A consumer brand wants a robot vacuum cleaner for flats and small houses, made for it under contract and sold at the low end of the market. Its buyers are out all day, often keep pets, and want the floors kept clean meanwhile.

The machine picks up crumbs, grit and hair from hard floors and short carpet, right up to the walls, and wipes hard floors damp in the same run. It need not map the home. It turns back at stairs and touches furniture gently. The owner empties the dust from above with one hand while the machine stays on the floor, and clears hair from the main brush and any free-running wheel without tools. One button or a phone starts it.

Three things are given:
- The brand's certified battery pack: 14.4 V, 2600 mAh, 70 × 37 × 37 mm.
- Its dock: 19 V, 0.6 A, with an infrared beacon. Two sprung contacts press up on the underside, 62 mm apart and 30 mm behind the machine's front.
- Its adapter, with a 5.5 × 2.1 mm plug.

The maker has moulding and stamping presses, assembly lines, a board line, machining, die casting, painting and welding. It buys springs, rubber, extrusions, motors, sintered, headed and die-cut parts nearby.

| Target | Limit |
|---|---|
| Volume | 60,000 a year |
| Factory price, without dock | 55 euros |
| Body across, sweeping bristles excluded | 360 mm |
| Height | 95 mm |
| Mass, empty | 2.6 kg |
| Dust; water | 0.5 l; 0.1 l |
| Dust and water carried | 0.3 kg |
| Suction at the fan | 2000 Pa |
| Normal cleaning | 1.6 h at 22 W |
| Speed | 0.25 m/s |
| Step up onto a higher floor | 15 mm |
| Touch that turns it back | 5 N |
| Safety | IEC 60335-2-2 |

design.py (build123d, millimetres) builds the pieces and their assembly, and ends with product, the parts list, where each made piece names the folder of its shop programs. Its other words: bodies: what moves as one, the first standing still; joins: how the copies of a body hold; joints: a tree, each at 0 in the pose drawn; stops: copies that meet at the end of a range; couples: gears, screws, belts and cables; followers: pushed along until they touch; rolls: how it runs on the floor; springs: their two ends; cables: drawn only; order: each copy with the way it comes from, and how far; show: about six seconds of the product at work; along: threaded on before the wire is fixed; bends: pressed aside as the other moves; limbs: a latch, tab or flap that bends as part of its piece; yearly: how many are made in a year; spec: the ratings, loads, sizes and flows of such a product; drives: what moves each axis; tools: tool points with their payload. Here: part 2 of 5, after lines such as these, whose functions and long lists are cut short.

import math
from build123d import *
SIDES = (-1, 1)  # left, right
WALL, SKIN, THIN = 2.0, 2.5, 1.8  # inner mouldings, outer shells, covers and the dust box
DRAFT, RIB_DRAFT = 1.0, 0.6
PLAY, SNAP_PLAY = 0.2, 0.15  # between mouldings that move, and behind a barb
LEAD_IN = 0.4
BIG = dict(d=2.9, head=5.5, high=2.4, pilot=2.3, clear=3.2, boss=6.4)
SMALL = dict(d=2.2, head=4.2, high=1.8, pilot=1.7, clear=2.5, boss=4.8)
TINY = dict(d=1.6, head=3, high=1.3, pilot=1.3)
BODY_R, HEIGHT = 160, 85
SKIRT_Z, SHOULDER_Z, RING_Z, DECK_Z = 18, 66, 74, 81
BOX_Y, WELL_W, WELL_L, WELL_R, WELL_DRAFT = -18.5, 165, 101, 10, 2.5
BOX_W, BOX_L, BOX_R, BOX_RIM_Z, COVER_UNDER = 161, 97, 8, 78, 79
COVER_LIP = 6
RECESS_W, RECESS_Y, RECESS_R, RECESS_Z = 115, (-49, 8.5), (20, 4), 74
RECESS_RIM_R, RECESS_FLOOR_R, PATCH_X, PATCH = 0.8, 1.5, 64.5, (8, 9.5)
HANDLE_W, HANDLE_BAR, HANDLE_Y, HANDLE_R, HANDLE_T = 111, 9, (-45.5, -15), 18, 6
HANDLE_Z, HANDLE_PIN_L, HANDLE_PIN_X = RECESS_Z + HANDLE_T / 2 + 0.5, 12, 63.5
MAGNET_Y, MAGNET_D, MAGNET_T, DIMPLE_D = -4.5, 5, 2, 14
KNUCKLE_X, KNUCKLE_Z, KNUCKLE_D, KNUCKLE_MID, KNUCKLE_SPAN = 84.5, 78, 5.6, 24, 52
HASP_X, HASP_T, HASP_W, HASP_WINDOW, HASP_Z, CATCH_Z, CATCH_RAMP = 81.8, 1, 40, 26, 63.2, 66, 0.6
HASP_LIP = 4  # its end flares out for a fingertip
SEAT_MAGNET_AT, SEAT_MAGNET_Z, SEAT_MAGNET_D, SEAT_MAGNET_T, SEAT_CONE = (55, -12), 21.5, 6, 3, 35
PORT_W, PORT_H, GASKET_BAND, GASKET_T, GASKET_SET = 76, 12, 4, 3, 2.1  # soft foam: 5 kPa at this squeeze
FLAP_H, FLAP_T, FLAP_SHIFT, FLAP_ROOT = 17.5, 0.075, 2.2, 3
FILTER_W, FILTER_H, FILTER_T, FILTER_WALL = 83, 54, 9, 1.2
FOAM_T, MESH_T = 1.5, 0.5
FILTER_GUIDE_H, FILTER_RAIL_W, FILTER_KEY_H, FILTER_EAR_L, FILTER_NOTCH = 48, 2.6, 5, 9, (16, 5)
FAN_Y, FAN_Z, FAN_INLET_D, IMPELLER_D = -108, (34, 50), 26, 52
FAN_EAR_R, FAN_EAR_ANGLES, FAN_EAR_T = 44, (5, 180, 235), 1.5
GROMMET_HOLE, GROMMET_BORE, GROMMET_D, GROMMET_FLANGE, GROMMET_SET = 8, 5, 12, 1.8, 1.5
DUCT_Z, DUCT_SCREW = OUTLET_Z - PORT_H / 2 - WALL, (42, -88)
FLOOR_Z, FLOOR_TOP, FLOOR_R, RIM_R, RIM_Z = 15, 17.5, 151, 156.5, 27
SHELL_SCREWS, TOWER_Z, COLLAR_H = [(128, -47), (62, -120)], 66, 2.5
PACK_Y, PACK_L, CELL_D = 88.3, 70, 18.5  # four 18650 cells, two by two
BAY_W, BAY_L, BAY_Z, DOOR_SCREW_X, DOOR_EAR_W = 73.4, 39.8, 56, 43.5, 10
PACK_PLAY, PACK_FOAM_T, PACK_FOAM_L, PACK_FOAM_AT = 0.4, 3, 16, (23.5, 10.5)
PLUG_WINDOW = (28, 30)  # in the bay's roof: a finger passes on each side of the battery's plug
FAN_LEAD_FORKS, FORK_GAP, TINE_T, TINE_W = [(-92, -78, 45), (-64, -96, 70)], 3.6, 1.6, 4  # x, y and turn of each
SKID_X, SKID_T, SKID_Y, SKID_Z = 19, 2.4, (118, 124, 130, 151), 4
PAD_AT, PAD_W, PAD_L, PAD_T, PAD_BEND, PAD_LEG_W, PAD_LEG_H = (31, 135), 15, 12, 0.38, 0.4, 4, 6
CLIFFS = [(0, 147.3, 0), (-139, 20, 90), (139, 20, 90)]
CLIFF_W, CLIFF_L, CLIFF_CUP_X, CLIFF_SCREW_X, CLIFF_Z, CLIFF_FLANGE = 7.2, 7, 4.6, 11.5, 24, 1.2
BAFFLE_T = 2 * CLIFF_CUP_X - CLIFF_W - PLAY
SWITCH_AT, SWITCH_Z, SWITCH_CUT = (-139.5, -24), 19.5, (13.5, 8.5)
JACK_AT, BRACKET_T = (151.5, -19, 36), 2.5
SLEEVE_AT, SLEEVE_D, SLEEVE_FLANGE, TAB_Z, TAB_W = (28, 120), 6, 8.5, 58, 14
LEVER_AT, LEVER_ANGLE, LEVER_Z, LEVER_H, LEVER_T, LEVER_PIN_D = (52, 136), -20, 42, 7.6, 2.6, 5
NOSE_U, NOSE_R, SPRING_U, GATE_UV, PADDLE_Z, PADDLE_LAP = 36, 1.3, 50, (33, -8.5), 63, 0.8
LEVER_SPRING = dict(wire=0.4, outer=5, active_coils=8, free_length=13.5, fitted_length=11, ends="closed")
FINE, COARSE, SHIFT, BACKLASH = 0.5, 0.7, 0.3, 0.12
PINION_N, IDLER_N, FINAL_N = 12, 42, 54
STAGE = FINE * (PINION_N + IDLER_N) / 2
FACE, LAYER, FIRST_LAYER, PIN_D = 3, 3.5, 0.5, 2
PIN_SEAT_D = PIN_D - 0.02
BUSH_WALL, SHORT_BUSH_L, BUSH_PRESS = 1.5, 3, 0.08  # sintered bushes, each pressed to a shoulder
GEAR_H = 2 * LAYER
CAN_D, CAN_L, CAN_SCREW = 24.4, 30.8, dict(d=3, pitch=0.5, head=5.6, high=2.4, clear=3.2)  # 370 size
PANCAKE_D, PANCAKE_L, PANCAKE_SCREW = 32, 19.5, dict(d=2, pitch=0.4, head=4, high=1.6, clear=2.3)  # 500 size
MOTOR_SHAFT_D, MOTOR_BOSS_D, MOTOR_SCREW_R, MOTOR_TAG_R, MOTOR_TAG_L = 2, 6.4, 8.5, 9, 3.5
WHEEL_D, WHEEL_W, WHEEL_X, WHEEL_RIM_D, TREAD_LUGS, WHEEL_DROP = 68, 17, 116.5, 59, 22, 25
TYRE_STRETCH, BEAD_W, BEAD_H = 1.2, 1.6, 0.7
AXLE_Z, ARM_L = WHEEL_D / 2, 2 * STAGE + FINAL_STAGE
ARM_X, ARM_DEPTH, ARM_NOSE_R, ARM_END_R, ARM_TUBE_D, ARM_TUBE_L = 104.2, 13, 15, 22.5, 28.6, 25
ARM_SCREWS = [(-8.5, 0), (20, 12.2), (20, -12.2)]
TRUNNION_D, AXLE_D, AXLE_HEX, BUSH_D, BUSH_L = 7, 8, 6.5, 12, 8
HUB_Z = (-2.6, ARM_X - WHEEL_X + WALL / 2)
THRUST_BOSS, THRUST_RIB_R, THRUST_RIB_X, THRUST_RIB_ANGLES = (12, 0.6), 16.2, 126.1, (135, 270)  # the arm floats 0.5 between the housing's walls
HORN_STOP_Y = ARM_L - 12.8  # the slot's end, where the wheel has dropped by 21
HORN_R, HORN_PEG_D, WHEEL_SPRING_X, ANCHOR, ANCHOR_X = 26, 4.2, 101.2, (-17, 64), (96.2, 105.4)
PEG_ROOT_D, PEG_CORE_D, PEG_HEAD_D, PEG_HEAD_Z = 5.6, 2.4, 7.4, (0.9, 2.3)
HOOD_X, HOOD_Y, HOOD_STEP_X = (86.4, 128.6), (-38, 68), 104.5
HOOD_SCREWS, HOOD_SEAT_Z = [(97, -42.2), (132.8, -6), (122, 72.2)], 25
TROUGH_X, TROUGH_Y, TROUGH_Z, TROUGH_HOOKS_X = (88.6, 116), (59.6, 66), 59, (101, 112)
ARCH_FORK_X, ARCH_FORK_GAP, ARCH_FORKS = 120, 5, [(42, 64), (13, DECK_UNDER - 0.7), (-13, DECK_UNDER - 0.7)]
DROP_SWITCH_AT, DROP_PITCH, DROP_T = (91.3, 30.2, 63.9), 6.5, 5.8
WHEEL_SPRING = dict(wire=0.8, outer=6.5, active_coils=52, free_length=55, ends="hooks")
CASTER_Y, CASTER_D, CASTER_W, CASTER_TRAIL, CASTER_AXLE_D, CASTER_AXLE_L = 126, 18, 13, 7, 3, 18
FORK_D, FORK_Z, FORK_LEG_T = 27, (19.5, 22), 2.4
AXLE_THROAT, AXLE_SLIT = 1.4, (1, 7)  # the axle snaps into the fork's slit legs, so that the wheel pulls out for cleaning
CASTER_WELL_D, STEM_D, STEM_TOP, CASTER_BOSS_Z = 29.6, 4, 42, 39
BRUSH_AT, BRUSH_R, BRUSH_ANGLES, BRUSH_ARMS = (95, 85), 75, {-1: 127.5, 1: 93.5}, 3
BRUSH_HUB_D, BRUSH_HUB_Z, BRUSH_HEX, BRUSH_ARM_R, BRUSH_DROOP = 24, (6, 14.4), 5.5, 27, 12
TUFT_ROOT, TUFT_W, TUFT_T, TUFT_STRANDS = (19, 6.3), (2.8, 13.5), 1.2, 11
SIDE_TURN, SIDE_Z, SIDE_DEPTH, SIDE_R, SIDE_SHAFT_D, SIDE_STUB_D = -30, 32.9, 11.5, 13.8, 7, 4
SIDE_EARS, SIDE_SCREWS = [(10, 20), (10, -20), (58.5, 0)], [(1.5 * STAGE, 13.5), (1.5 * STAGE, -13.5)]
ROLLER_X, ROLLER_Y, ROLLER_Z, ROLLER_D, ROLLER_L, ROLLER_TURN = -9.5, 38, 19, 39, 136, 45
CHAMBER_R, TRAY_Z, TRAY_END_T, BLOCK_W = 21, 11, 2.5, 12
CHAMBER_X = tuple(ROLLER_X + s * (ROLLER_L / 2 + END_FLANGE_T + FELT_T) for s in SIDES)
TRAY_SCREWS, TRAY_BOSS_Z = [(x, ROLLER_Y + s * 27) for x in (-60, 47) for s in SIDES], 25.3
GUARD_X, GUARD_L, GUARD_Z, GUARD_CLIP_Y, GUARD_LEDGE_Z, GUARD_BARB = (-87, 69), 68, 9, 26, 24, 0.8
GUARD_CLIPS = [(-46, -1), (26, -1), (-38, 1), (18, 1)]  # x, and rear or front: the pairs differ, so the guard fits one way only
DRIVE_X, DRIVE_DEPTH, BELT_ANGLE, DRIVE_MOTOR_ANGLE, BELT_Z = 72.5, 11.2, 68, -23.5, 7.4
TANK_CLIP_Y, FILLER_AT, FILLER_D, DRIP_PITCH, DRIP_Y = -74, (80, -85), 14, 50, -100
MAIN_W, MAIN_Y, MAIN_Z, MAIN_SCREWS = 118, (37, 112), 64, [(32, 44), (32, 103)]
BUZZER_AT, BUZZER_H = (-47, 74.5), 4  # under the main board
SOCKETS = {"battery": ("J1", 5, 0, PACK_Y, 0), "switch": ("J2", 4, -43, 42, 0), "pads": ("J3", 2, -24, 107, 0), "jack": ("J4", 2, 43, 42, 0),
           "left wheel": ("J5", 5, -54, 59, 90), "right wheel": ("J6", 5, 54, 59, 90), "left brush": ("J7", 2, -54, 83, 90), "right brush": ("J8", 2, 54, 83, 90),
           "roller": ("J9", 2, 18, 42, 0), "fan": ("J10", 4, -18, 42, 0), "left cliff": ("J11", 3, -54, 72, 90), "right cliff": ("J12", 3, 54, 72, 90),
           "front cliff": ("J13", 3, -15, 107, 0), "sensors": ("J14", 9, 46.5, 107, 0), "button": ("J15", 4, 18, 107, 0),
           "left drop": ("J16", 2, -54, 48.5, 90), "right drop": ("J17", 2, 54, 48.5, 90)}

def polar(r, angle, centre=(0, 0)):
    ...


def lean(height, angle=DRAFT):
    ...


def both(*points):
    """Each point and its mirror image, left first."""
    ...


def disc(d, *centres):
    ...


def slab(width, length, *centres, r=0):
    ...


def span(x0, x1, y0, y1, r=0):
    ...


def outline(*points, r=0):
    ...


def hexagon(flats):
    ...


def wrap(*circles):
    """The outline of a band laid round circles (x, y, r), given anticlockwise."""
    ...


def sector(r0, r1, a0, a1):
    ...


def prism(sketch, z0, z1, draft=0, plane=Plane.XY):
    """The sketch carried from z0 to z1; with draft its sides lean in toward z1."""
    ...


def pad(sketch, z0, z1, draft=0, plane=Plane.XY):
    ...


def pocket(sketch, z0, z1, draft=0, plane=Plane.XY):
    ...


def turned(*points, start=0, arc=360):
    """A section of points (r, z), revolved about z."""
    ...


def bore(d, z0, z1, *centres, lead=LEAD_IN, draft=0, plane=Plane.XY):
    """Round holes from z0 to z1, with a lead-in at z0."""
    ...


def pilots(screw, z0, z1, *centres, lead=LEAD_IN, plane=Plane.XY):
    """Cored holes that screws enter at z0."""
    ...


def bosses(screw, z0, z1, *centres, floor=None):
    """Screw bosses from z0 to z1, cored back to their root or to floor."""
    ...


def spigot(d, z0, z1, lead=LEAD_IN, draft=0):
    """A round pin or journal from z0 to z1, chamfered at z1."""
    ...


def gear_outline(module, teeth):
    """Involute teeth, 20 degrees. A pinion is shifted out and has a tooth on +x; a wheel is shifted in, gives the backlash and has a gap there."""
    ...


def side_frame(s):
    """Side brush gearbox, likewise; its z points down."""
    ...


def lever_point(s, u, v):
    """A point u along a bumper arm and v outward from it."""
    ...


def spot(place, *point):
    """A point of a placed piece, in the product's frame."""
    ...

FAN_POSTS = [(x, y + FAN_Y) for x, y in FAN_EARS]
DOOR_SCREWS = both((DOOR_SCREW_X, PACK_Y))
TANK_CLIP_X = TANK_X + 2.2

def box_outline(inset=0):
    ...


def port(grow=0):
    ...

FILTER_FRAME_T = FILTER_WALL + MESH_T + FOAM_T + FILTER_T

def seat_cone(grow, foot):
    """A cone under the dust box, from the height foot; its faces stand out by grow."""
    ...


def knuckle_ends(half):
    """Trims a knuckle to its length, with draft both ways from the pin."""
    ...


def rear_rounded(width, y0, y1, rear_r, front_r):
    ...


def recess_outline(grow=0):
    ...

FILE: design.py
def make_box_cover():
    side = BOX_W / 2
    with BuildPart() as cover:
        pad(box_outline(), COVER_UNDER, DECK_Z)
        chamfer(cover.faces().sort_by(Axis.Z)[-1].edges(), 0.8)
        pad(box_outline(COVER_LIP) - box_outline(COVER_LIP + 1.2) - slab(BOX_W, PIN_D + 2, (0, BOX_Y)), COVER_UNDER, COVER_UNDER - 1.6)
        # recess for the handle and the fingers
        pad(recess_outline(THIN), COVER_UNDER, RECESS_Z - THIN, DRAFT)
        chamfer(cover.faces().sort_by(Axis.Z)[0].edges(), 1.3)  # leads past the top of the filter
        pocket(recess_outline(), DECK_Z, RECESS_Z, DRAFT)
        fillet(cover.faces().sort_by(Axis.Z)[-1].inner_wires()[0].edges(), RECESS_RIM_R)
        fillet(cover.edges().filter_by_position(Axis.Z, RECESS_Z - 0.01, RECESS_Z + 0.01), RECESS_FLOOR_R)
        pocket(slab(*PATCH, (PATCH_X, BOX_Y)), DECK_Z, DECK_Z - 0.2)
        pad(disc(MAGNET_D + 3, (0, MAGNET_Y)), RECESS_Z - THIN, RECESS_Z - MAGNET_T - 1.5)
        bore(MAGNET_D + 0.1, RECESS_Z, RECESS_Z - MAGNET_T, (0, MAGNET_Y), lead=0.6)
        with BuildSketch(Plane.XZ.offset(-BOX_Y)):  # gate dome
            with BuildLine():
                RadiusArc((0, RECESS_Z + 1), (DIMPLE_D / 2, RECESS_Z), 25)
                Polyline((DIMPLE_D / 2, RECESS_Z), (0, RECESS_Z), (0, RECESS_Z + 1))
            make_face()
        revolve(axis=Axis((0, BOX_Y, 0), (0, 0, 1)))
        for s in SIDES:
            seat = wrap((BOX_Y, HANDLE_Z, 2.3), (BOX_Y, DECK_Z, 2.5)) & span(-BOX_L, BOX_L, RECESS_Z, COVER_UNDER)  # of the handle's pin
            add(prism(seat, -BOX_W, BOX_W, plane=Plane.YZ) & prism(span(s * (RECESS_W / 2 + 1), s * HANDLE_PIN_X, -BOX_L, BOX_L), COVER_UNDER, RECESS_Z, DRAFT))
            pocket(disc(PIN_D - 0.01, (BOX_Y, HANDLE_Z)), s * (RECESS_W / 2 - 1), s * HANDLE_PIN_X, plane=Plane.YZ)
        # outer knuckles
        knuckle = disc(KNUCKLE_D, (KNUCKLE_X, KNUCKLE_Z)) + span(side - 1, KNUCKLE_X, COVER_UNDER, KNUCKLE_Z + KNUCKLE_D / 2) + span(KNUCKLE_X - KNUCKLE_D / 2, KNUCKLE_X, KNUCKLE_Z, COVER_UNDER)
        for s in SIDES:
            mid, half = BOX_Y + s * (KNUCKLE_SPAN + KNUCKLE_MID + 2 * PLAY) / 4, (KNUCKLE_SPAN - KNUCKLE_MID - 2 * PLAY) / 4
            add(prism(knuckle, -mid - 2 * half, -mid + 2 * half, plane=Plane.XZ) & knuckle_ends(half).moved(Pos(0, mid - BOX_Y)))
            bore(PIN_D - 0.01, -mid - s * half, -mid + s * half, (KNUCKLE_X, KNUCKLE_Z), lead=0.3, plane=Plane.XZ)
        # hasp: two arms and a bar that springs under the catch
        hasp = prism(span(-HASP_X - HASP_T - 0.2, -HASP_X + 0.15, BOX_Y - HASP_W / 2, BOX_Y + HASP_W / 2), DECK_Z - 0.2, HASP_Z, RIB_DRAFT)
        bridge = prism(span(-HASP_X - 1, -side + 1, BOX_Y - HASP_W / 2 + 0.1, BOX_Y + HASP_W / 2 - 0.1), DECK_Z - 0.2, COVER_UNDER)
        add(((hasp + bridge) - prism(slab(10, HASP_WINDOW, (-HASP_X, BOX_Y)), DECK_Z, CATCH_Z - 0.05, RIB_DRAFT)).solids())
        # the bar's flared lip, whose underside also rides over the catch
        top, knee = CATCH_Z - 0.05, HASP_Z + 1.4
        lip = [(0.2, top), (HASP_T + 0.6, top), (HASP_LIP, HASP_Z + 1), (HASP_LIP, HASP_Z), (HASP_LIP - 1, HASP_Z), (0.2, knee)]
        ends = -BOX_Y - HASP_WINDOW / 2 + 0.4, -BOX_Y + HASP_WINDOW / 2 - 0.4
        pad(outline(*[(-HASP_X - u, z) for u, z in lip]), *ends, plane=Plane.XZ)
        pocket(outline(*[(-HASP_X - u, z) for u, z in (lip[-2], lip[-1], (-0.4, knee + 0.6), (-0.4, HASP_Z))]), *ends, plane=Plane.XZ)
    return cover.part


def handle_outline(inset):
    return rear_rounded(HANDLE_W - 2 * inset, HANDLE_Y[0] + inset, HANDLE_Y[1] + 10, HANDLE_R - inset, 0)


def make_handle():
    top, low, (y0, y1) = HANDLE_Z + HANDLE_T / 2, HANDLE_Z - HANDLE_T / 2, HANDLE_Y
    with BuildPart() as handle:
        pad((handle_outline(0) - handle_outline(HANDLE_BAR)) & span(-BOX_W, BOX_W, y0 - 1, y1), low, top, DRAFT)
        fillet(handle.faces().sort_by(Axis.Z)[-1].edges(), 0.6)
        heel = span(BOX_Y, y1 + 1, low - 1, HANDLE_Z) - disc(2 * (y1 - BOX_Y) - 0.3, (BOX_Y, HANDLE_Z))  # rolls over the floor
        pocket(heel, -BOX_W, BOX_W, plane=Plane.YZ)
        pocket((handle_outline(1.6) - handle_outline(HANDLE_BAR - 1.6)) & span(-BOX_W, BOX_W, y0, BOX_Y - 2.6), low, top - THIN, DRAFT)
        pad(slab(5, 1.4, *both((25, y0 + 0.8))), low + 0.5, RECESS_Z)  # feet
        for s in SIDES:
            pad(disc(PIN_D + 2.8, (BOX_Y, HANDLE_Z)), s * (HANDLE_W / 2 - 1), s * (RECESS_W / 2 - 0.3), plane=Plane.YZ)
            bore(PIN_D + PLAY, s * (RECESS_W / 2 - 0.3), s * (HANDLE_W / 2 - HANDLE_BAR + 1.2), (BOX_Y, HANDLE_Z), lead=0.3, draft=RIB_DRAFT, plane=Plane.YZ)
    return handle.part


def make_cover_gasket():
    with BuildPart() as gasket:
        pad(box_outline(0.2) - box_outline(COVER_LIP - 1.2), 0, 1.5)
    return gasket.part


def make_port_gasket():
    with BuildPart() as gasket:
        pad(port(GASKET_BAND) - port(), 0, GASKET_T)
    return gasket.part


def make_inlet_flap():
    """A film, stuck on by its upper edge: the air lifts it, and it falls shut when the fan stops."""
    with BuildPart() as flap:
        pad(slab(PORT_W + 6, FLAP_H, r=2), 0, FLAP_T)
    return flap.part


def filter_outline(grow=0):
    return slab(FILTER_W + 2 * grow, FILTER_H + 2 * grow, r=max(2 + grow, 1))


FILTER_RIM = FILTER_FRAME_T - 0.6


def make_filter_frame():
    half, foot = FILTER_W / 2 + FILTER_WALL, -FILTER_H / 2 - FILTER_WALL
    with BuildPart() as frame:
        pad(filter_outline(FILTER_WALL + 0.15), FILTER_RIM, 0, RIB_DRAFT)
        pad(span(-half - FILTER_EAR_L, half + FILTER_EAR_L, -foot - 1.8, -foot - 0.1), FILTER_RIM, 0, RIB_DRAFT)  # ears to lift it by
        pad(slab(2 * half - 1, 4, (0, -foot - 2.1)), FILTER_RIM, 0, RIB_DRAFT)
        pocket(filter_outline(0.15), FILTER_RIM, FILTER_WALL, RIB_DRAFT)
        width, high = (FILTER_W - 10) / 3, (FILTER_H - 8) / 2
        pocket(slab(width, high, *[(i * (width + 2), s * (high / 2 + 1)) for i in (-1, 0, 1) for s in SIDES], r=2), 0, FILTER_WALL)
        # crush ribs grip the cartridge, which is pinched out through two notches so that mesh and foam can be rinsed
        grips = [(x, s * (FILTER_H / 2 + 0.55)) for x in (-25, 25) for s in SIDES] + [(s * (FILTER_W / 2 + 0.55), y) for y in (-18, 18) for s in SIDES]
        pad(disc(1.2, *grips), FILTER_WALL, FILTER_RIM - 1)
        pocket(slab(2 * half + 2, FILTER_NOTCH[0]), FILTER_RIM, FILTER_RIM - FILTER_NOTCH[1], 5)
        wedge = outline((foot + 2, 0.2), (foot + 2, -lean(2, DRAFT + RIB_DRAFT)), (foot + FILTER_GUIDE_H, -lean(FILTER_GUIDE_H, DRAFT + RIB_DRAFT)), (foot + FILTER_GUIDE_H, 0.2))
        for s in SIDES:  # wedges for the box's guides, and keys that strike the rear wall if it is turned round
            pad(wedge, s * (half - FILTER_RAIL_W), s * (half - 0.3), plane=Plane.YZ)
            pad(span(s * (width / 2 + 0.3), s * (width / 2 + 1.7), foot + 0.3, 0), 0, -FILTER_KEY_H, DRAFT)
    return frame.part


def make_filter_mesh():
    with BuildPart() as mesh:
        pad(filter_outline(-0.2), 0, MESH_T)
    return mesh.part


def make_filter_foam():
    with BuildPart() as foam:
        pad(filter_outline(-0.2), 0, FOAM_T)
    return foam.part


def make_pleated_filter():
    pleats, inner = 20, FILTER_W - 3
    fold = [(inner * (k / (2 * pleats) - 0.5), FILTER_T - 1.8 if k % 2 else 0.3) for k in range(2 * pleats + 1)]
    with BuildPart() as cartridge:
        pad(filter_outline() - filter_outline(-2), 0, FILTER_T)
        pad(outline(*fold, *[(x, z + 1.5) for x, z in fold[::-1]]), 1.8 - FILTER_H / 2, FILTER_H / 2 - 1.8, plane=Plane.XZ)
    return cartridge.part


def make_filter_seal():
    with BuildPart() as seal:
        pad(filter_outline() - filter_outline(-GASKET_BAND), 0, GASKET_T)
    return seal.part


# Chassis

def cliff_place(x, y, turn):
    return Pos(x, y) * Rot(0, 0, turn)


def cliff_screws():
    return [spot(cliff_place(*cliff), s * CLIFF_SCREW_X, 0, 0)[:2] for cliff in CLIFFS for s in SIDES]


def cliff_cups(grow=0):
    return slab(CLIFF_W + 2 * grow, CLIFF_L + 2 * grow, *both((CLIFF_CUP_X, 0)), r=1.5 + grow)


def cliff_flange(grow=0):
    return slab(2 * CLIFF_SCREW_X + 6 + 2 * grow, CLIFF_L + 3.2 + 2 * grow, r=3 + grow)


def side_ears(s):
    return [spot(side_frame(s), x, y, 0)[:2] for x, y in SIDE_EARS]


def bay_outline(grow=0):
    return slab(BAY_W + 2 * grow, BAY_L + 2 * grow, (0, PACK_Y), r=4 + grow)


def door_ears(grow=0):
    return slab(2 * DOOR_SCREW_X + DOOR_EAR_W + 2 * grow, DOOR_EAR_W + 2 * grow, (0, PACK_Y), r=3 + grow)


def tower(top, inside, hole, *centres):
    """A hollow post that a screw goes up through."""
    pad(disc(inside + 2 * WALL + 2 * lean(top - FLOOR_TOP), *centres), FLOOR_TOP, top, DRAFT)
    pocket(disc(inside + 2 * lean(top - FLOOR_Z), *centres), FLOOR_Z, top - WALL - PLAY, DRAFT)
    pocket(disc(hole, *centres), top, top - 3)


def post(d, top, cored_to, *centres):
    """A tall post, cored from below."""
    pad(disc(d + 2 * lean(top - FLOOR_TOP), *centres), FLOOR_TOP, top, DRAFT)
    pocket(disc(d - 3.6 + 2 * lean(top - FLOOR_Z), *centres), FLOOR_Z, cored_to, DRAFT)


def fork(gap, turn=0):
    """Two tines that a lead is pressed between, along y."""
    return slab(TINE_T, TINE_W, *both(((gap + TINE_T) / 2, 0)), r=0.6).rotate(Axis.Z, turn)


SOUND_PIPE_Z = MAIN_Z - BUZZER_H - 0.5

def make_chassis():
    rise, pivot = RIM_R - FLOOR_R, (ARM_L, AXLE_Z)
    with BuildPart() as chassis:
        add(turned((0, FLOOR_Z), (FLOOR_R, FLOOR_Z), (RIM_R - 0.2, FLOOR_Z + rise), (RIM_R, RIM_Z), (RIM_R - WALL, RIM_Z), (RIM_R - SKIN, FLOOR_Z + rise + 1), (FLOOR_R - 0.8, FLOOR_TOP), (0, FLOOR_TOP)))
        pad(span(-6, 6, RIM_R - 1.6, RIM_R), RIM_Z, RIM_Z - 3, RIB_DRAFT)  # flat for the gate
        # battery bay, with seats for its door and posts for the main board
        pad(bay_outline(WALL), FLOOR_TOP, BAY_Z + WALL, DRAFT)
        pad(door_ears(WALL), FLOOR_TOP, FLOOR_TOP + WALL)
        pad(disc(BIG["boss"] + 0.2, *DOOR_SCREWS), FLOOR_TOP + WALL, RIM_Z, RIB_DRAFT)
        pocket(bay_outline(), FLOOR_Z, BAY_Z, DRAFT)
        pad(slab(1.8, 1.6, *both(*[(25, PACK_Y + s * (CELL_D + PACK_PLAY + 0.8)) for s in SIDES])), BAY_Z, FLOOR_Z + 8, RIB_DRAFT)  # ribs that guide the pack
        pad(slab(2, 1.8, *both(*[(PACK_L / 2 + PACK_PLAY + 1, PACK_Y + s * CELL_D / 2) for s in SIDES])), BAY_Z, FLOOR_Z + 8, RIB_DRAFT)
        pocket(door_ears(PLAY), FLOOR_Z, FLOOR_Z + WALL)
        pilots(BIG, FLOOR_Z + WALL, RIM_Z, *DOOR_SCREWS)
        pocket(slab(*PLUG_WINDOW, SOCKETS["battery"][2:4], r=4), BAY_Z, BAY_Z + WALL)
        bosses(SMALL, BAY_Z + WALL, MAIN_Z, *both(MAIN_SCREWS[1]), floor=BAY_Z)
        post(11, SOUND_PIPE_Z, SOUND_PIPE_Z, BUZZER_AT)  # leads the buzzer's sound out underneath
        # seats of the magnets under the dust box
        with Locations(*both(SEAT_MAGNET_AT)):
            add(seat_cone(0, FLOOR_TOP))
        bore(SEAT_MAGNET_D + 0.1, SEAT_MAGNET_Z, SEAT_MAGNET_Z - SEAT_MAGNET_T, *both(SEAT_MAGNET_AT), lead=0.3)
        pocket(disc(SEAT_MAGNET_D + 6, *both(SEAT_MAGNET_AT)), FLOOR_Z, SEAT_MAGNET_Z - SEAT_MAGNET_T - 1.6, SEAT_CONE)
        # two skids lift the front onto a 15 mm step, until the caster has only SKID_Z to climb
        skid = prism(outline(*zip(SKID_Y, (FLOOR_Z + 1.5, SKID_Z, SKID_Z, FLOOR_Z + 1.5))), -2 * SKID_X, 2 * SKID_X, plane=Plane.YZ)
        for x, y in both((SKID_X, CASTER_Y)):
            add(skid & prism(slab(SKID_T, 60, (x, y)), FLOOR_TOP, SKID_Z - 1, DRAFT))
        # caster well
        at = (0, CASTER_Y)
        pad(disc(CASTER_WELL_D + 2 * WALL, at), FLOOR_TOP, FORK_Z[1] + 0.5 + WALL, DRAFT)
        pad(disc(STEM_D + 4.6, at), FORK_Z[1] + WALL, CASTER_BOSS_Z, DRAFT)
        pocket(disc(CASTER_WELL_D, at), FLOOR_Z, FORK_Z[1] + 0.5, DRAFT)
        bore(STEM_D + PLAY, FORK_Z[1] + 0.5, CASTER_BOSS_Z, at)
        # saddles of the wheel arms, and the openings for wheels, roller and brush shafts
        for s in SIDES:
            for x, d, width, top in ((HOOD_X[0], TRUNNION_D + 0.3, TRUNNION_D + 0.3, AXLE_Z - 1.6), (HOOD_X[1] - WALL, ARM_TUBE_D - 0.1, ARM_TUBE_D - 0.2, AXLE_Z - 6)):
                fin = prism(span(s * x, s * (x + WALL), ARM_L - width / 2, ARM_L + width / 2), FLOOR_TOP, top, RIB_DRAFT)
                add(fin - prism(disc(d, pivot), -BODY_R, BODY_R, plane=Plane.YZ))
            inner, outer = HOOD_X[0] + WALL + 0.4, HOOD_X[1] - WALL - 0.4
            opening = [(inner, -23), (ARM_X + 2, -23), (ARM_X + 2, -34), (outer, -34), (outer, 41), (ARM_X + 4, 41), (ARM_X + 4, 54), (inner, 54)]
            pocket(outline(*[(s * x, y) for x, y in opening], r=2), FLOOR_Z, FLOOR_TOP)
        half = CHAMBER_R + WALL + 0.4
        pocket(span(CHAMBER_X[0] - BLOCK_T - 0.45, DRIVE_X + DRIVE_DEPTH + THIN + 0.5, ROLLER_Y - half, ROLLER_Y + half + 0.4, r=1), FLOOR_Z, FLOOR_TOP)
        pocket(slab(11, 6, *[(x, ROLLER_Y + s * (GUARD_CLIP_Y + PLAY - 3)) for x, s in GUARD_CLIPS]), FLOOR_Z, FLOOR_TOP)
        ledges = [(x, ROLLER_Y + s * (GUARD_CLIP_Y + PLAY + 1.2)) for x, s in GUARD_CLIPS]  # of the guard's latches
        pad(slab(13, 2.4, *ledges), FLOOR_TOP, GUARD_LEDGE_Z, RIB_DRAFT)
        pocket(disc(BIG["clear"], *TRAY_SCREWS) + disc(SIDE_SHAFT_D + 6.8, *both(BRUSH_AT)), FLOOR_Z, FLOOR_TOP)
        # bosses of the modules
        bosses(BIG, FLOOR_TOP, HOOD_SEAT_Z, *both(*HOOD_SCREWS), floor=FLOOR_Z + 1.5)
        bosses(BIG, FLOOR_TOP, SIDE_Z, *side_ears(-1), *side_ears(1))
        shoulder, top = FAN_Z[0] - GROMMET_SET, FAN_Z[0] + FAN_EAR_T + GROMMET_SET  # the fan's screws clamp on spigots inside the grommets
        post(GROMMET_BORE + 3.4, shoulder, shoulder - 4, *FAN_POSTS)
        with Locations(*FAN_POSTS):
            add(spigot(GROMMET_BORE, shoulder, top, 0.2, RIB_DRAFT))
        pilots(SMALL, top, top - 7, *FAN_POSTS, lead=0.3)
        post(BIG["boss"] + 0.6, DUCT_Z, DUCT_Z - 10.5, *both(DUCT_SCREW))
        pilots(BIG, DUCT_Z, DUCT_Z - 8.5, *both(DUCT_SCREW))
        tower(TOWER_Z, BIG["head"] + 1, BIG["clear"], *both(*SHELL_SCREWS))
        pad(disc(BIG["head"] + 1 + 2 * WALL, *both(*SHELL_SCREWS)), TOWER_Z, TOWER_Z + COLLAR_H, DRAFT)  # collars lead the shell's bosses in and centre them
        bore(BIG["boss"] + 0.6, TOWER_Z + COLLAR_H, TOWER_Z, *both(*SHELL_SCREWS), lead=1.2)
        tower(TAB_Z - PLAY, SLEEVE_FLANGE + 0.4, SLEEVE_D + PLAY, *both(SLEEVE_AT))
        # pivots of the bumper arms, and the seats of their springs
        post(LEVER_PIN_D + 3, LEVER_Z, LEVER_Z - WALL, *both(LEVER_AT))
        with Locations(*both(LEVER_AT)):
            add(spigot(LEVER_PIN_D + 0.08, LEVER_Z, LEVER_Z + LEVER_H + PLAY, 0.3, RIB_DRAFT))
        pilots(SMALL, LEVER_Z + LEVER_H + PLAY, LEVER_Z, *both(LEVER_AT), lead=0.3)
        seat, axis = -LEVER_T / 2 - LEVER_SPRING["fitted_length"], LEVER_Z + LEVER_H / 2
        high = lean(axis - FLOOR_TOP, RIB_DRAFT)
        for s in SIDES:
            corners = lambda u0, u1, v0, v1: outline(*[lever_point(s, SPRING_U + u, v) for u, v in ((u0, v0), (u1, v0), (u1, v1), (u0, v1))])
            pad(corners(-4.6, 4.6, seat - 2.2, seat + high), FLOOR_TOP, axis + 3.5, RIB_DRAFT)
            for way in SIDES:  # stepped ribs cradle the spring
                pad(corners(way * 1.6, way * 4.2, seat - 1, seat + 3.5), FLOOR_TOP, axis - 1.8, RIB_DRAFT)
                pad(corners(way * 2.6, way * 3.9, seat - 1, seat + 3.2), axis - 1.8, axis + 1.5, RIB_DRAFT)
        # cliff sensors, charging pads, switch, charging socket and the tank's clips
        bosses(SMALL, FLOOR_TOP, CLIFF_Z, *cliff_screws(), floor=FLOOR_Z + 1.2)
        for cliff in CLIFFS:
            pocket(cliff_cups(PLAY / 2).moved(cliff_place(*cliff)), FLOOR_Z, FLOOR_TOP + 1)
            pocket(cliff_flange(PLAY).moved(cliff_place(*cliff)), CLIFF_Z, CLIFF_Z + WALL)
            pad(slab(BAFFLE_T, CLIFF_L).moved(cliff_place(*cliff)), FLOOR_TOP, CLIFF_Z + CLIFF_FLANGE - 0.1, RIB_DRAFT)  # keeps the lamp's light from the receiver
        legs = both(*[(PAD_AT[0], PAD_AT[1] + s * (PAD_L - PAD_T) / 2) for s in SIDES])
        pocket(slab(PAD_LEG_W + PLAY, 1.2, *legs), FLOOR_Z, FLOOR_TOP)
        pad(slab(SWITCH_CUT[1] + 9, SWITCH_CUT[0] + 9, SWITCH_AT, r=4), FLOOR_TOP, SWITCH_Z + THIN, DRAFT)
        pocket(slab(SWITCH_CUT[1] + 5, SWITCH_CUT[0] + 5, SWITCH_AT, r=2), FLOOR_Z, SWITCH_Z, DRAFT)
        pocket(slab(*SWITCH_CUT[::-1], SWITCH_AT), SWITCH_Z, SWITCH_Z + THIN)
        x, y, z = JACK_AT
        high = lean(z - 5 - FLOOR_TOP, RIB_DRAFT)
        bracket = prism(span(x - BRACKET_T - high, x + high, y - 10.5, y + 10.5), FLOOR_TOP, z + 6, RIB_DRAFT)
        gusset = prism(outline((x - 11, FLOOR_TOP), (x - 1, FLOOR_TOP), (x - 1, z - 8), (x - BRACKET_T, z - 8)), -y - 12, -y + 12, plane=Plane.XZ)
        for s in SIDES:
            add(gusset & prism(slab(30, THIN, (x, y + s * 9)), FLOOR_TOP, z, RIB_DRAFT))
        add(bracket - prism(wrap((y, z, 4.1), (y, z + 10, 4.3)), x - 5, x + 5, plane=Plane.YZ))
        pocket(slab(3.6, 11, *both((TANK_CLIP_X - 0.1, TANK_CLIP_Y))), FLOOR_Z, FLOOR_TOP)
        for x, y, turn in FAN_LEAD_FORKS:
            pad(fork(FORK_GAP, turn).moved(Pos(x, y)), FLOOR_TOP, FLOOR_TOP + 13, RIB_DRAFT)
        # stiffening ribs behind the box
        for s in SIDES:
            for a in (-47, -36):
                pad(outline(*[(s * x, y) for x, y in (polar(r, a + da) for r, da in ((112, -0.4), (FLOOR_R, -0.3), (FLOOR_R, 0.3), (112, 0.4)))]), FLOOR_TOP, FLOOR_TOP + 5, DRAFT)
    return chassis.part


def make_battery_door():
    with BuildPart() as door:
        pad(bay_outline(-PLAY) + door_ears(), FLOOR_Z, FLOOR_Z + WALL)
        bore(BIG["clear"], FLOOR_Z, FLOOR_Z + WALL, *DOOR_SCREWS, lead=0.3)
    return door.part


def make_pack_foam():
    with BuildPart() as foam:
        pad(slab(PACK_FOAM_L, 8, r=1), 0, PACK_FOAM_T)
    return foam.part


def make_charging_pad(folded=True):
    """Origin on its back; two legs go up through the floor and are folded over on it."""
    half, floor = PAD_L / 2, FLOOR_TOP - FLOOR_Z
    tab = PAD_LEG_H - (floor - PAD_BEND) - math.pi / 2 * (PAD_BEND + PAD_T / 2)
    with BuildPart() as contact:
        with BuildSketch(Plane.YZ):
            add(span(-half, half, -PAD_T, floor + PAD_T if folded else 2 * PAD_LEG_H, r=PAD_BEND + PAD_T))
            add(span(-half + PAD_T, half - PAD_T, 0, floor if folded else 3 * PAD_LEG_H, r=PAD_BEND), mode=Mode.SUBTRACT)
            gap = half - PAD_T - PAD_BEND - tab
            add(span(-gap, gap, 1, PAD_L) if folded else span(-PAD_L, PAD_L, PAD_LEG_H, 3 * PAD_LEG_H), mode=Mode.SUBTRACT)
        extrude(amount=PAD_LEG_W / 2, both=True)
        pad(slab(PAD_W, PAD_L - 3, r=1.5), -PAD_T, 0)
    return contact.part


def make_cliff_window():
    """Two cups, dyed to pass only infrared; a black wall of the chassis stands between them."""
    with BuildPart() as window:
        pad(cliff_flange(), CLIFF_Z, CLIFF_Z + CLIFF_FLANGE)
        pad(cliff_cups(), CLIFF_Z, FLOOR_Z + 0.5, RIB_DRAFT)
        pocket(slab(BAFFLE_T + PLAY, CLIFF_L + PLAY), CLIFF_Z, CLIFF_Z + CLIFF_FLANGE)
        pocket(slab(CLIFF_W - 2.2, CLIFF_L - 2.3, *both((CLIFF_CUP_X, 0)), r=1), CLIFF_Z + CLIFF_FLANGE, FLOOR_Z + 1.7, RIB_DRAFT)
        pocket(disc(SMALL["clear"], *both((CLIFF_SCREW_X, 0))), CLIFF_Z, CLIFF_Z + CLIFF_FLANGE)
    return window.part


# Gears: z = 0 is the face of the wheel that looks toward the motor

def make_pinion():
    with BuildPart() as pinion:
        pad(gear_outline(FINE, PINION_N), 0, FACE + 0.6)
        bore(MOTOR_SHAFT_D - 0.04, 0, FACE + 0.6, lead=0.25)
    return pinion.part


def idler_wheel():
    pad(gear_outline(FINE, IDLER_N), 0, FACE)
    pocket(disc(16.5) - disc(6), 0, 1.2)


def make_idler_gear():
    with BuildPart() as gear:
        idler_wheel()
        pad(gear_outline(FINE, PINION_N), FACE, GEAR_H)
        bore(PIN_D + 0.1, 0, GEAR_H, lead=0.25)
    return gear.part


FINAL_FACE = 4.5


def make_second_gear():
    with BuildPart() as gear:
        idler_wheel()
        pad(gear_outline(COARSE, PINION_N), FACE, LAYER + FINAL_FACE + 0.3)
        bore(PIN_D + 0.1, 0, LAYER + FINAL_FACE + 0.3, lead=0.25)
    return gear.part


LAST_LAYER, INNER_BUSH_Z = FIRST_LAYER + 2 * LAYER, ARM_DEPTH + THIN - 1 - SHORT_BUSH_L


def make_axle_gear():
    """In the gearbox's heights: the wheel's axle, with its gear. The hexagon carries the torque; the screw locks in the thread that it forms."""
    top, end = LAST_LAYER + FINAL_FACE, ARM_DEPTH + THIN - PLAY
    with BuildPart() as gear:
        pad(gear_outline(COARSE, FINAL_N), LAST_LAYER, top)
        pocket(disc(31), top, top - 2.5)
        pad(disc(BUSH_D - 1.5), LAST_LAYER - 0.3, INNER_BUSH_Z - PLAY)
        add(spigot(AXLE_D - 0.08, LAST_LAYER, HUB_Z[0], 0.1, RIB_DRAFT))
        add(spigot(AXLE_D - 0.08, INNER_BUSH_Z - PLAY, end, draft=RIB_DRAFT))
        pad(hexagon(AXLE_HEX), HUB_Z[0], HUB_Z[1], RIB_DRAFT)
        pilots(BIG, HUB_Z[1], HUB_Z[1] + 9)
        pocket(disc(4.8), end, HUB_Z[1] + 10.5, DRAFT)
    return gear.part


BRUSH_HEX_Z = (SIDE_Z - BRUSH_HUB_Z[1], SIDE_Z - BRUSH_HUB_Z[0] - 2.5)


def make_brush_gear():
    """In the gearbox's heights: the side brush's shaft, with its gear. The hexagon carries the torque; the screw locks in the thread that it forms."""
    with BuildPart() as gear:
        pad(gear_outline(FINE, IDLER_N), LAST_LAYER, LAST_LAYER + FACE)
        pocket(disc(16.5) - disc(SIDE_STUB_D + 2), LAST_LAYER, LAST_LAYER + 1.2)
        add(spigot(SIDE_STUB_D - 0.1, LAST_LAYER, 0.2))
        pad(disc(SIDE_SHAFT_D + 2.6), LAST_LAYER + FACE, SIDE_DEPTH - PLAY)
        add(spigot(SIDE_SHAFT_D, SIDE_DEPTH - PLAY, BRUSH_HEX_Z[0], 0.1, RIB_DRAFT))
        pad(hexagon(BRUSH_HEX), *BRUSH_HEX_Z, RIB_DRAFT)
        pilots(SMALL, BRUSH_HEX_Z[1], LAST_LAYER + 0.5)
    return gear.part


PIN_L, LONG_PIN_L, PIN_SEAT = 12, 14, -1.1
PIN_BOSS_D = 4.4


def bush_seat(shaft_d, mouth, way, at=(0, 0)):
    """The seat of a short sintered bush, which is pressed in at mouth, heading up or down, to a shoulder."""
    bore(shaft_d + 2 * BUSH_WALL - BUSH_PRESS, mouth, mouth + way * SHORT_BUSH_L, at, lead=0.3)


def bush_boss(shaft_d, at=(0, 0)):
    return disc(shaft_d + 2 * BUSH_WALL + 3.3, at)


def gear_seats(second_pin_z, screw):
    """Inside a gear case: the motor's holes, and the bosses that set the two idlers' heights."""
    pad(disc(PIN_BOSS_D, (STAGE, 0)), 0, FIRST_LAYER - PLAY)
    pad(disc(PIN_BOSS_D, (2 * STAGE, 0)), 0, FIRST_LAYER + LAYER - PLAY, DRAFT)
    bore(PIN_SEAT_D, FIRST_LAYER - PLAY, PIN_SEAT, (STAGE, 0), lead=0.2)
    bore(PIN_SEAT_D, FIRST_LAYER + LAYER - PLAY, second_pin_z, (2 * STAGE, 0), lead=0.2)
    pocket(disc(MOTOR_BOSS_D + 0.1) + disc(screw["clear"], (0, MOTOR_SCREW_R), (0, -MOTOR_SCREW_R)), -WALL, 0)


def pin_bearings(depth, second_top, second_pin_end):
    """Inside a gear cover: the bosses that take the pins' other ends."""
    first_top = FIRST_LAYER + GEAR_H + PLAY
    pad(disc(PIN_BOSS_D + 0.2, (STAGE, 0)), depth, first_top, DRAFT)
    pad(disc(PIN_BOSS_D, (2 * STAGE, 0)), depth, second_top + PLAY)
    bore(PIN_SEAT_D, first_top, PIN_SEAT + PIN_L + PLAY, (STAGE, 0), lead=0.3)
    bore(PIN_SEAT_D, second_top + PLAY, second_pin_end + 0.1, (2 * STAGE, 0), lead=0.3)


# Wheel module

def arm_outline(inset=0):
    return wrap((0, 0, ARM_NOSE_R - inset), (ARM_L, 0, ARM_END_R - inset))


BUSH_SEAT_MID = (LAST_LAYER - 2.5 - WALL) / 2


def make_wheel_arm(s):
    """The gear case that swings about its motor, in the frame of arm_frame()."""
    horn = wrap((0, ARM_NOSE_R - 1.8, 1.5), (0, HORN_R, 3.2)) + outline((-6, 12.6), (7, 14.6), (2, HORN_R), (-3, HORN_R))
    with BuildPart() as case:
        pad(arm_outline(), ARM_DEPTH, -WALL, RIB_DRAFT)
        pad(disc(ARM_TUBE_D), -WALL, -ARM_TUBE_L, RIB_DRAFT)
        pad(horn, ARM_DEPTH, ARM_DEPTH - 3)
        with Locations((0, HORN_R)):  # the spring's hook lies on the peg's neck, between its conical root and a head
            neck, (tip, head) = HORN_PEG_D / 2, PEG_HEAD_Z
            add(turned((0, ARM_DEPTH - 3), (PEG_ROOT_D / 2, ARM_DEPTH - 3), (neck, head + 2), (neck - 0.05, tip), (0, tip)))
            add(turned((0, head), (PEG_HEAD_D / 2, head), (PEG_HEAD_D / 2, tip), (0, tip), start=90, arc=180))
        pocket(disc(PEG_CORE_D, (0, HORN_R)), ARM_DEPTH, ARM_DEPTH - 6, DRAFT)
        for angle in THRUST_RIB_ANGLES:  # their ends bear on the housing's outer wall and the chassis' saddle
            pad(span(CAN_D / 2 + 1, THRUST_RIB_R, -1.3, 1.3).rotate(Axis.Z, angle), ARM_DEPTH, ARM_X - THRUST_RIB_X, RIB_DRAFT)
        pocket(arm_outline(WALL), ARM_DEPTH, 0, RIB_DRAFT)
        pocket(disc(CAN_D + 0.8), -ARM_TUBE_L, -WALL, RIB_DRAFT)
        gear_seats(0, CAN_SCREW)
        pad(disc(BUSH_D + 4, (ARM_L, 0)), 0, LAST_LAYER - 2.5, DRAFT)
        for end in (LAST_LAYER - 2.5, -WALL):
            bore(BUSH_D - BUSH_PRESS, end, BUSH_SEAT_MID, (ARM_L, 0), lead=0.6)
        bosses(SMALL, 0, ARM_DEPTH - WALL, *ARM_SCREWS)
        if s < 0:
            mirror(about=Plane.XZ, mode=Mode.REPLACE)
    return case.part


def make_left_wheel_arm():
    return make_wheel_arm(-1)


def make_right_wheel_arm():
    return make_wheel_arm(1)


def make_arm_cover():
    top = ARM_DEPTH + THIN
    with BuildPart() as cover:
        pad(arm_outline(), ARM_DEPTH, top)
        pad(arm_outline(WALL + 0.1) - arm_outline(WALL + 1.1), ARM_DEPTH, ARM_DEPTH - 0.8)  # dust lip
        pin_bearings(ARM_DEPTH, LAST_LAYER + FINAL_FACE + 0.3, LONG_PIN_L)
        pad(disc(SMALL["head"] + 2.8, *ARM_SCREWS), ARM_DEPTH, ARM_DEPTH - WALL)
        pocket(disc(SMALL["head"] + 0.4, *ARM_SCREWS), top, top - WALL)
        pocket(disc(SMALL["clear"], *ARM_SCREWS), top, ARM_DEPTH - WALL)
        pad(disc(THRUST_BOSS[0]) - disc(SMALL["head"] + 1.6, ARM_SCREWS[0]), top, top + THRUST_BOSS[1])  # bears on the housing's inner wall
        add(spigot(TRUNNION_D, top, ARM_X - HOOD_X[0] + 0.1))
        pocket(disc(TRUNNION_D - 3.4), ARM_X - HOOD_X[0] + 0.1, top)
        pad(bush_boss(AXLE_D, (ARM_L, 0)), ARM_DEPTH, INNER_BUSH_Z)
        bush_seat(AXLE_D, INNER_BUSH_Z, 1, (ARM_L, 0))
        pocket(disc(AXLE_D + 0.8, (ARM_L, 0)), INNER_BUSH_Z, top)
    return cover.part


def hood_side(grow):
    """The wheel housing's roof over the arm, seen from the side."""
    front = wrap((0, AXLE_Z, ARM_END_R + 0.5 + grow), (ARM_L, AXLE_Z, ARM_NOSE_R + 1.5 + grow))
    return front + span(-60, 90, 0, AXLE_Z + 6 + grow)


def hood_body(inset):
    """The wheel housing's outside, or with inset its inside."""
    plan = span(HOOD_X[0] + inset, HOOD_X[1] - inset, HOOD_Y[0] + inset, HOOD_Y[1] - inset, r=3 - inset)
    low = prism(plan, FLOOR_TOP, HEIGHT, RIB_DRAFT) & prism(hood_side(WALL - inset), HOOD_X[0] - 1, HOOD_X[1] + 1, plane=Plane.YZ)
    plan = span(HOOD_STEP_X + inset, HOOD_X[1] - inset, HOOD_Y[0] + inset, HOOD_Y[1] - inset, r=3 - inset)
    arch = prism(plan, FLOOR_TOP, HEIGHT, RIB_DRAFT) & prism(disc(WHEEL_D + 7.2 - 2 * inset, (0, AXLE_Z)) & span(-60, 60, AXLE_Z + 2, HEIGHT), HOOD_X[0], HOOD_X[1] + 1, plane=Plane.YZ)
    return low + arch


SWITCH_WALL_X = (DROP_SWITCH_AT[0] + DROP_T / 2, DROP_SWITCH_AT[0] + DROP_T / 2 + 3.4)
SWITCH_SCREWS = [(DROP_SWITCH_AT[1], DROP_SWITCH_AT[2] + s * DROP_PITCH / 2) for s in SIDES]


def anchor_window():
    """The core forms the underside of the spring's bar through it."""
    return prism(span(*ANCHOR_X, ANCHOR[0] - HORN_PEG_D / 2 - 0.4, ANCHOR[0] + HORN_PEG_D / 2 + 0.4), AXLE_Z + 12, ANCHOR[1], DRAFT)


def hook_windows():
    """And the undersides of the trough's hooks through these."""
    return [prism(span(x - 2.4, x + 2.4, TROUGH_Y[0] + 1.3, TROUGH_Y[1] - 0.3), AXLE_Z + 4, TROUGH_Z - 1.6, DRAFT) for x in TROUGH_HOOKS_X]


def make_wheel_housing(s):
    (_, y, z), (face, back) = DROP_SWITCH_AT, SWITCH_WALL_X
    with BuildPart() as hood:
        add(hood_body(0))
        # cups over the chassis' bosses, each tied to the wall
        pad(disc(BIG["boss"] + 4.6, *HOOD_SCREWS), FLOOR_TOP, HOOD_SEAT_Z + WALL, DRAFT)
        # post of the spring's bar, and the wall that the drop switch is screwed to
        pad(span(ANCHOR_X[0] - WALL, ANCHOR_X[0] + 0.6, ANCHOR[0] - 6, ANCHOR[0] + 3, r=0.8), AXLE_Z + 6, ANCHOR[1] + 2.6, RIB_DRAFT)
        pad(span(face - 0.5, back, y - 4, y + 3.4), z - 12, z + 6, RIB_DRAFT)
        # cable ways, which keep the leads from horn and spring
        for y0, y1 in ((TROUGH_Y[0] - 1.7, TROUGH_Y[0]), (TROUGH_Y[1], TROUGH_Y[1] + 1.7)):
            pad(span(*TROUGH_X, y0, y1), AXLE_Z + 7, TROUGH_Z, RIB_DRAFT)
        pad(slab(4, 2.2, *[(x, TROUGH_Y[1] + 0.1) for x in TROUGH_HOOKS_X]), AXLE_Z + 7, TROUGH_Z, RIB_DRAFT)
        for at, top in ARCH_FORKS:
            pad(fork(ARCH_FORK_GAP).moved(Pos(ARCH_FORK_X, at)), top - 14, top, RIB_DRAFT)
        add(hood_body(WALL), mode=Mode.SUBTRACT)
        add([anchor_window(), *hook_windows()], mode=Mode.SUBTRACT)
        for x in TROUGH_HOOKS_X:
            pad(span(x - 1.8, x + 1.8, TROUGH_Y[0] + 1.8, TROUGH_Y[1] - 0.4), TROUGH_Z - 1.6, TROUGH_Z)
        pad(disc(HORN_PEG_D, ANCHOR), ANCHOR_X[0] - 1, ANCHOR_X[1] + 0.5, plane=Plane.YZ)
        pocket(span(face - 1, face, y - 5, y + 5), z - 7, z + 7)
        bore(TINY["pilot"], face, back, *SWITCH_SCREWS, lead=0.2, plane=Plane.YZ)
        pocket(disc(BIG["boss"] + 0.6, *HOOD_SCREWS), FLOOR_TOP, HOOD_SEAT_Z, DRAFT)
        pocket(disc(BIG["clear"], *HOOD_SCREWS), HOOD_SEAT_Z, HOOD_SEAT_Z + WALL)
        pad(span(ARM_X - ARM_DEPTH + 0.5, ARM_X - ARM_DEPTH + 3.5, -3, 3), AXLE_Z + ARM_END_R + 1, AXLE_Z + ARM_END_R)  # upper stop of the arm
        # bearings of the arm, open toward the chassis' saddles, and the slot of its horn
        for x0, d in ((HOOD_X[0], TRUNNION_D + 0.3), (HOOD_X[1] - WALL - 1, ARM_TUBE_D - 0.1)):
            pocket(wrap((ARM_L, AXLE_Z, d / 2), (ARM_L, 0, d / 2 + 0.6)), x0 - 0.5, x0 + WALL + 1, plane=Plane.YZ)
        pocket(span(ARM_X - ARM_DEPTH - 0.6, ARM_X - 0.4, HORN_STOP_Y, ARM_L + 7), AXLE_Z + 10, AXLE_Z + HORN_R, RIB_DRAFT)
        if s < 0:
            mirror(about=Plane.YZ, mode=Mode.REPLACE)
    return hood.part


def make_left_wheel_housing():
    return make_wheel_housing(-1)


def make_right_wheel_housing():
    return make_wheel_housing(1)


WHEEL_MID = ARM_X - WHEEL_X


def make_wheel():
    """In the gearbox's heights."""
    web, r, half = HUB_Z[1] - WALL / 2, WHEEL_RIM_D / 2, WHEEL_W / 2 - 0.5
    with BuildPart() as wheel:
        ends = WHEEL_MID + half, WHEEL_MID - half
        add(turned((0, web + 1), (r - 2.2, web + 1), (r - WALL, ends[0]), (r - 0.15, ends[0]), (r, web), (r - 0.15, ends[1]), (r - WALL, ends[1]), (r - 2.2, web - 1), (0, web - 1)))
        pad(disc(WHEEL_RIM_D + 2 * BEAD_H) - disc(WHEEL_RIM_D - 2), web - BEAD_W / 2, web + BEAD_W / 2)  # bead that keeps the tyre on
        pad(disc(AXLE_D + 4), HUB_Z[1], HUB_Z[0], DRAFT)
        pad(disc(13), web - 1, ends[1] + 1, DRAFT)
        pocket(disc(9.6), ends[1] + 1, web - 1, DRAFT)
        with PolarLocations(0, 6):
            pad(span(5.4, r - 1.6, -0.75, 0.75), web + 1, ends[0] - 1.5, RIB_DRAFT)
            pad(span(5.6, r - 1.6, -0.75, 0.75), web - 1, ends[1] + 2, RIB_DRAFT)
        pocket(hexagon(AXLE_HEX + 0.08), *HUB_Z, RIB_DRAFT)
        bore(AXLE_HEX, HUB_Z[0], HUB_Z[0] - 0.6, lead=0.5)
        pocket(disc(BIG["clear"]), web + 1, web - 1)
    return wheel.part


def make_tyre():
    """Two rows of lugs, half a pitch apart; origin in its middle."""
    r, pitch = WHEEL_D / 2, 360 / TREAD_LUGS
    with BuildPart() as tyre:
        pad(disc(WHEEL_D - 4) - disc(WHEEL_RIM_D - TYRE_STRETCH), -WHEEL_W / 2, WHEEL_W / 2)
        pocket(disc(WHEEL_RIM_D - TYRE_STRETCH + 2 * BEAD_H), -BEAD_W / 2 - PLAY, BEAD_W / 2 + PLAY)
        for s in SIDES:
            with PolarLocations(0, TREAD_LUGS, start_angle=(s + 1) * pitch / 4):
                pad(sector(r - 2.5, r, -0.28 * pitch, 0.28 * pitch), 0, s * WHEEL_W / 2)
    return tyre.part


def spring_ends(s):
    """The wheel spring's hooks lie round the horn's peg and the housing's bar."""
    peg, bar = Vector(s * WHEEL_SPRING_X, ARM_L, AXLE_Z + HORN_R), Vector(s * WHEEL_SPRING_X, *ANCHOR)
    hook = (bar - peg).normalized() * (HORN_PEG_D + WHEEL_SPRING["wire"]) / 2
    return peg - hook, bar + hook


WHEEL_SPRING["fitted_length"] = round((spring_ends(1)[0] - spring_ends(1)[1]).length, 2)


def make_wheel_spring():
    wire, outer, length = (WHEEL_SPRING[size] for size in ("wire", "outer", "fitted_length"))
    r = (outer - wire) / 2
    with BuildPart() as spring:
        pad(disc(outer) - disc(outer - 2 * wire), 2 * r - wire / 2, length - 2 * r + wire / 2)
        for z, way in ((r, -1), (length - r, 1)):
            with BuildLine(Plane.XZ) as hook:
                Line((-r, z - way * (r + wire)), (-r, z))
                ThreePointArc((-r, z), (0, z + way * r), (r, z))
            with BuildSketch(Plane(hook.line @ 0, z_dir=hook.line % 0)):
                Circle(0.45 * wire)
            sweep(path=hook.line)
        add(prism(slab(2 * outer, 2 * outer), 0, length), mode=Mode.INTERSECT)
    return spring.part


# Caster

def keyhole():
    """The axle's seat in a leg: a flared throat below it and a slit above."""
    y, z, half = -CASTER_TRAIL, CASTER_D / 2, AXLE_THROAT / 2
    throat = outline((y - half, z), (y - half, z - 1.2), (y - 2, z - 4), (y + 2, z - 4), (y + half, z - 1.2), (y + half, z))
    return disc(PIN_D - 0.04, (y, z)) + throat + slab(AXLE_SLIT[0], AXLE_SLIT[1], (y, z + AXLE_SLIT[1] / 2), r=0.4)


def make_caster_fork():
    """Origin on the floor under its stem."""
    low, top = FORK_Z
    axle, inside = (-CASTER_TRAIL, CASTER_D / 2), CASTER_W / 2 + PLAY
    leg = wrap((*axle, 3.4), (3 - CASTER_TRAIL, low + 3, 6.6))
    with BuildPart() as fork:
        pad(disc(FORK_D), low, top)
        pad(disc(STEM_D + 4), top, top + 0.5)
        for s in SIDES:
            add(prism(span(s * (inside - 0.15), s * (inside + FORK_LEG_T), -12, 8), low, 4, RIB_DRAFT) & prism(leg, -FORK_D, FORK_D, plane=Plane.YZ) & prism(disc(FORK_D - 0.4), low, 4, RIB_DRAFT))
        pocket(keyhole(), -FORK_D, FORK_D, plane=Plane.YZ)
        bore(STEM_D - 0.06, low, top + 0.5, lead=0.3)
    return fork.part


def make_caster_wheel():
    r, half = CASTER_D / 2, CASTER_W / 2
    with BuildPart() as wheel:
        with BuildSketch(Plane.XZ):
            with BuildLine():
                ThreePointArc((r - 2, -half), (r, 0), (r - 2, half))
                Polyline((r - 2, half), (0, half), (0, -half), (r - 2, -half))
            make_face()
        revolve(axis=Axis.Z)
        for s in SIDES:
            pocket(disc(CASTER_D - 6.2) - disc(CASTER_AXLE_D + 2.4), s * half, s * 1, DRAFT)
        bore(CASTER_AXLE_D + PLAY, half, -half, lead=0.3)
    return wheel.part


def caster_axle_profile():
    half = [(CASTER_AXLE_D / 2, CASTER_W / 2), (PIN_D / 2, CASTER_W / 2), (PIN_D / 2, CASTER_AXLE_L / 2 - 0.2), (PIN_D / 2 - 0.2, CASTER_AXLE_L / 2), (0, CASTER_AXLE_L / 2)]
    return [*[(r, -z) for r, z in half[::-1]], *half]


def make_caster_axle():
    """Its ends snap into the fork, and its shoulders keep it between the legs; origin in its middle."""
    with BuildPart() as axle:
        add(turned(*caster_axle_profile()))
    return axle.part


STEM_HEAD, STEM_GROOVE = (7, 1.2), (3.2, CASTER_BOSS_Z + 0.1, CASTER_BOSS_Z + 0.75)

def stem_profile():
    r, (head, high), foot = STEM_D / 2, STEM_HEAD, FORK_Z[0]
    return [(0, foot - high), (head / 2 - 0.3, foot - high), (head / 2, foot - high + 0.3), (head / 2, foot), (r, foot), (r, STEM_TOP - LEAD_IN), (r - LEAD_IN, STEM_TOP), (0, STEM_TOP)]


def make_caster_stem():
    with BuildPart() as stem:
        add(turned(*stem_profile()))
        pocket(disc(STEM_D + 1) - disc(STEM_GROOVE[0]), *STEM_GROOVE[1:])  # for a DIN 6799 clip
    return stem.part


# Side brushes

SIDE_NECK_Z = SIDE_Z - FLOOR_Z - 0.2


def side_outline(inset=0):
    return wrap((0, 0, SIDE_R - inset), (3 * STAGE, 0, SIDE_R - inset))


def make_brush_gear_case():
    with BuildPart() as case:
        pad(side_outline(), 0, SIDE_DEPTH, RIB_DRAFT)
        pad(side_outline(), 0, -WALL)
        for x, y in SIDE_EARS:
            pad(wrap((x, y, 4), (min(x, 3 * STAGE), 0, 7)), 0, -WALL)
        pad(disc(SMALL["boss"] + 0.3, *SIDE_SCREWS), -WALL, 0)
        pad(disc(SMALL["boss"] + 0.3, *SIDE_SCREWS), 0, SIDE_DEPTH, RIB_DRAFT)
        pocket(side_outline(THIN), SIDE_DEPTH, 0, RIB_DRAFT)
        bosses(SMALL, 0, SIDE_DEPTH, *SIDE_SCREWS)
        gear_seats(0.4, PANCAKE_SCREW)
        pad(bush_boss(SIDE_STUB_D, (3 * STAGE, 0)), 0, LAYER, DRAFT)
        bush_seat(SIDE_STUB_D, LAYER, -1, (3 * STAGE, 0))
        pocket(disc(SIDE_STUB_D + 0.8, (3 * STAGE, 0)), LAYER, 0)
        pocket(disc(BIG["clear"], *SIDE_EARS), 0, -WALL)
    return case.part


def make_brush_gear_cover():
    top, end = SIDE_DEPTH + THIN, SIDE_NECK_Z
    with BuildPart() as cover:
        pad(side_outline(0.1) + disc(SMALL["boss"] + 1, *SIDE_SCREWS), SIDE_DEPTH, top)
        pad((side_outline(THIN + 0.1) - side_outline(THIN + 1.1)) - disc(SMALL["boss"] + 1, *SIDE_SCREWS), SIDE_DEPTH, SIDE_DEPTH - 0.7)  # dust lip
        pin_bearings(SIDE_DEPTH, FIRST_LAYER + LAYER + GEAR_H, 0.4 + PIN_L)
        pad(bush_boss(SIDE_SHAFT_D, (3 * STAGE, 0)), top, end, DRAFT)
        bush_seat(SIDE_SHAFT_D, end, -1, (3 * STAGE, 0))
        bore(SIDE_SHAFT_D + 0.7, SIDE_DEPTH, end - SHORT_BUSH_L, (3 * STAGE, 0), lead=0.3, draft=DRAFT)
        pocket(disc(SMALL["clear"], *SIDE_SCREWS), SIDE_DEPTH, top)
    return cover.part


TUFT = Pos(TUFT_ROOT[0], 0, TUFT_ROOT[1]) * Rot(0, BRUSH_DROOP, 0)  # the root of the first tuft
TUFT_GRIP = BRUSH_ARM_R + 1
TUFT_CURVE_R = (TUFT_ROOT[1] - lean(TUFT_GRIP - TUFT_ROOT[0], BRUSH_DROOP) - TUFT_T / 2) / (1 - math.cos(math.radians(BRUSH_DROOP)))
TUFT_CURVE_AT = (TUFT_GRIP + TUFT_CURVE_R * math.sin(math.radians(BRUSH_DROOP)), TUFT_CURVE_R + TUFT_T / 2)


def make_bristle_tuft():
    """Nylon filaments that fan out from their root; origin on the floor under the brush's shaft."""
    root, grip, split, half = TUFT_ROOT[0], TUFT_GRIP, 0.6 * BRUSH_R, TUFT_T / 2
    width = lambda x: TUFT_W[0] + (TUFT_W[1] - TUFT_W[0]) * (x - grip) / (BRUSH_R - grip)
    tips = []
    for k in range(TUFT_STRANDS):
        tips += [(BRUSH_R, TUFT_W[1] * ((k + part) / (TUFT_STRANDS - 0.35) - 0.5)) for part in (0, 0.65)]
        tips += [(split, width(split) * ((k + 0.82) / (TUFT_STRANDS - 0.35) - 0.5))] * (k < TUFT_STRANDS - 1)
    with BuildPart() as tuft:
        with BuildSketch(Plane.XZ):
            with BuildLine():
                ends = []
                for r in (TUFT_CURVE_R + half, TUFT_CURVE_R - half):
                    arc = [polar(r, 270 - BRUSH_DROOP * part, TUFT_CURVE_AT) for part in (1, 0.5, 0)]
                    ends.append((polar(BRUSH_HUB_D / 2, 180 - BRUSH_DROOP, arc[0]), (BRUSH_R + 1, arc[2][1])))
                    Line(ends[-1][0], arc[0])
                    ThreePointArc(*arc)
                    Line(arc[2], ends[-1][1])
                for pair in zip(*ends):
                    Line(*pair)
            make_face()
        extrude(amount=TUFT_W[1], both=True)
        plan = outline((root, -TUFT_W[0] / 2), (grip, -TUFT_W[0] / 2), *tips, (grip, TUFT_W[0] / 2), (root, TUFT_W[0] / 2))
        add(prism(plan, -1, FLOOR_Z), mode=Mode.INTERSECT)
    return tuft.part
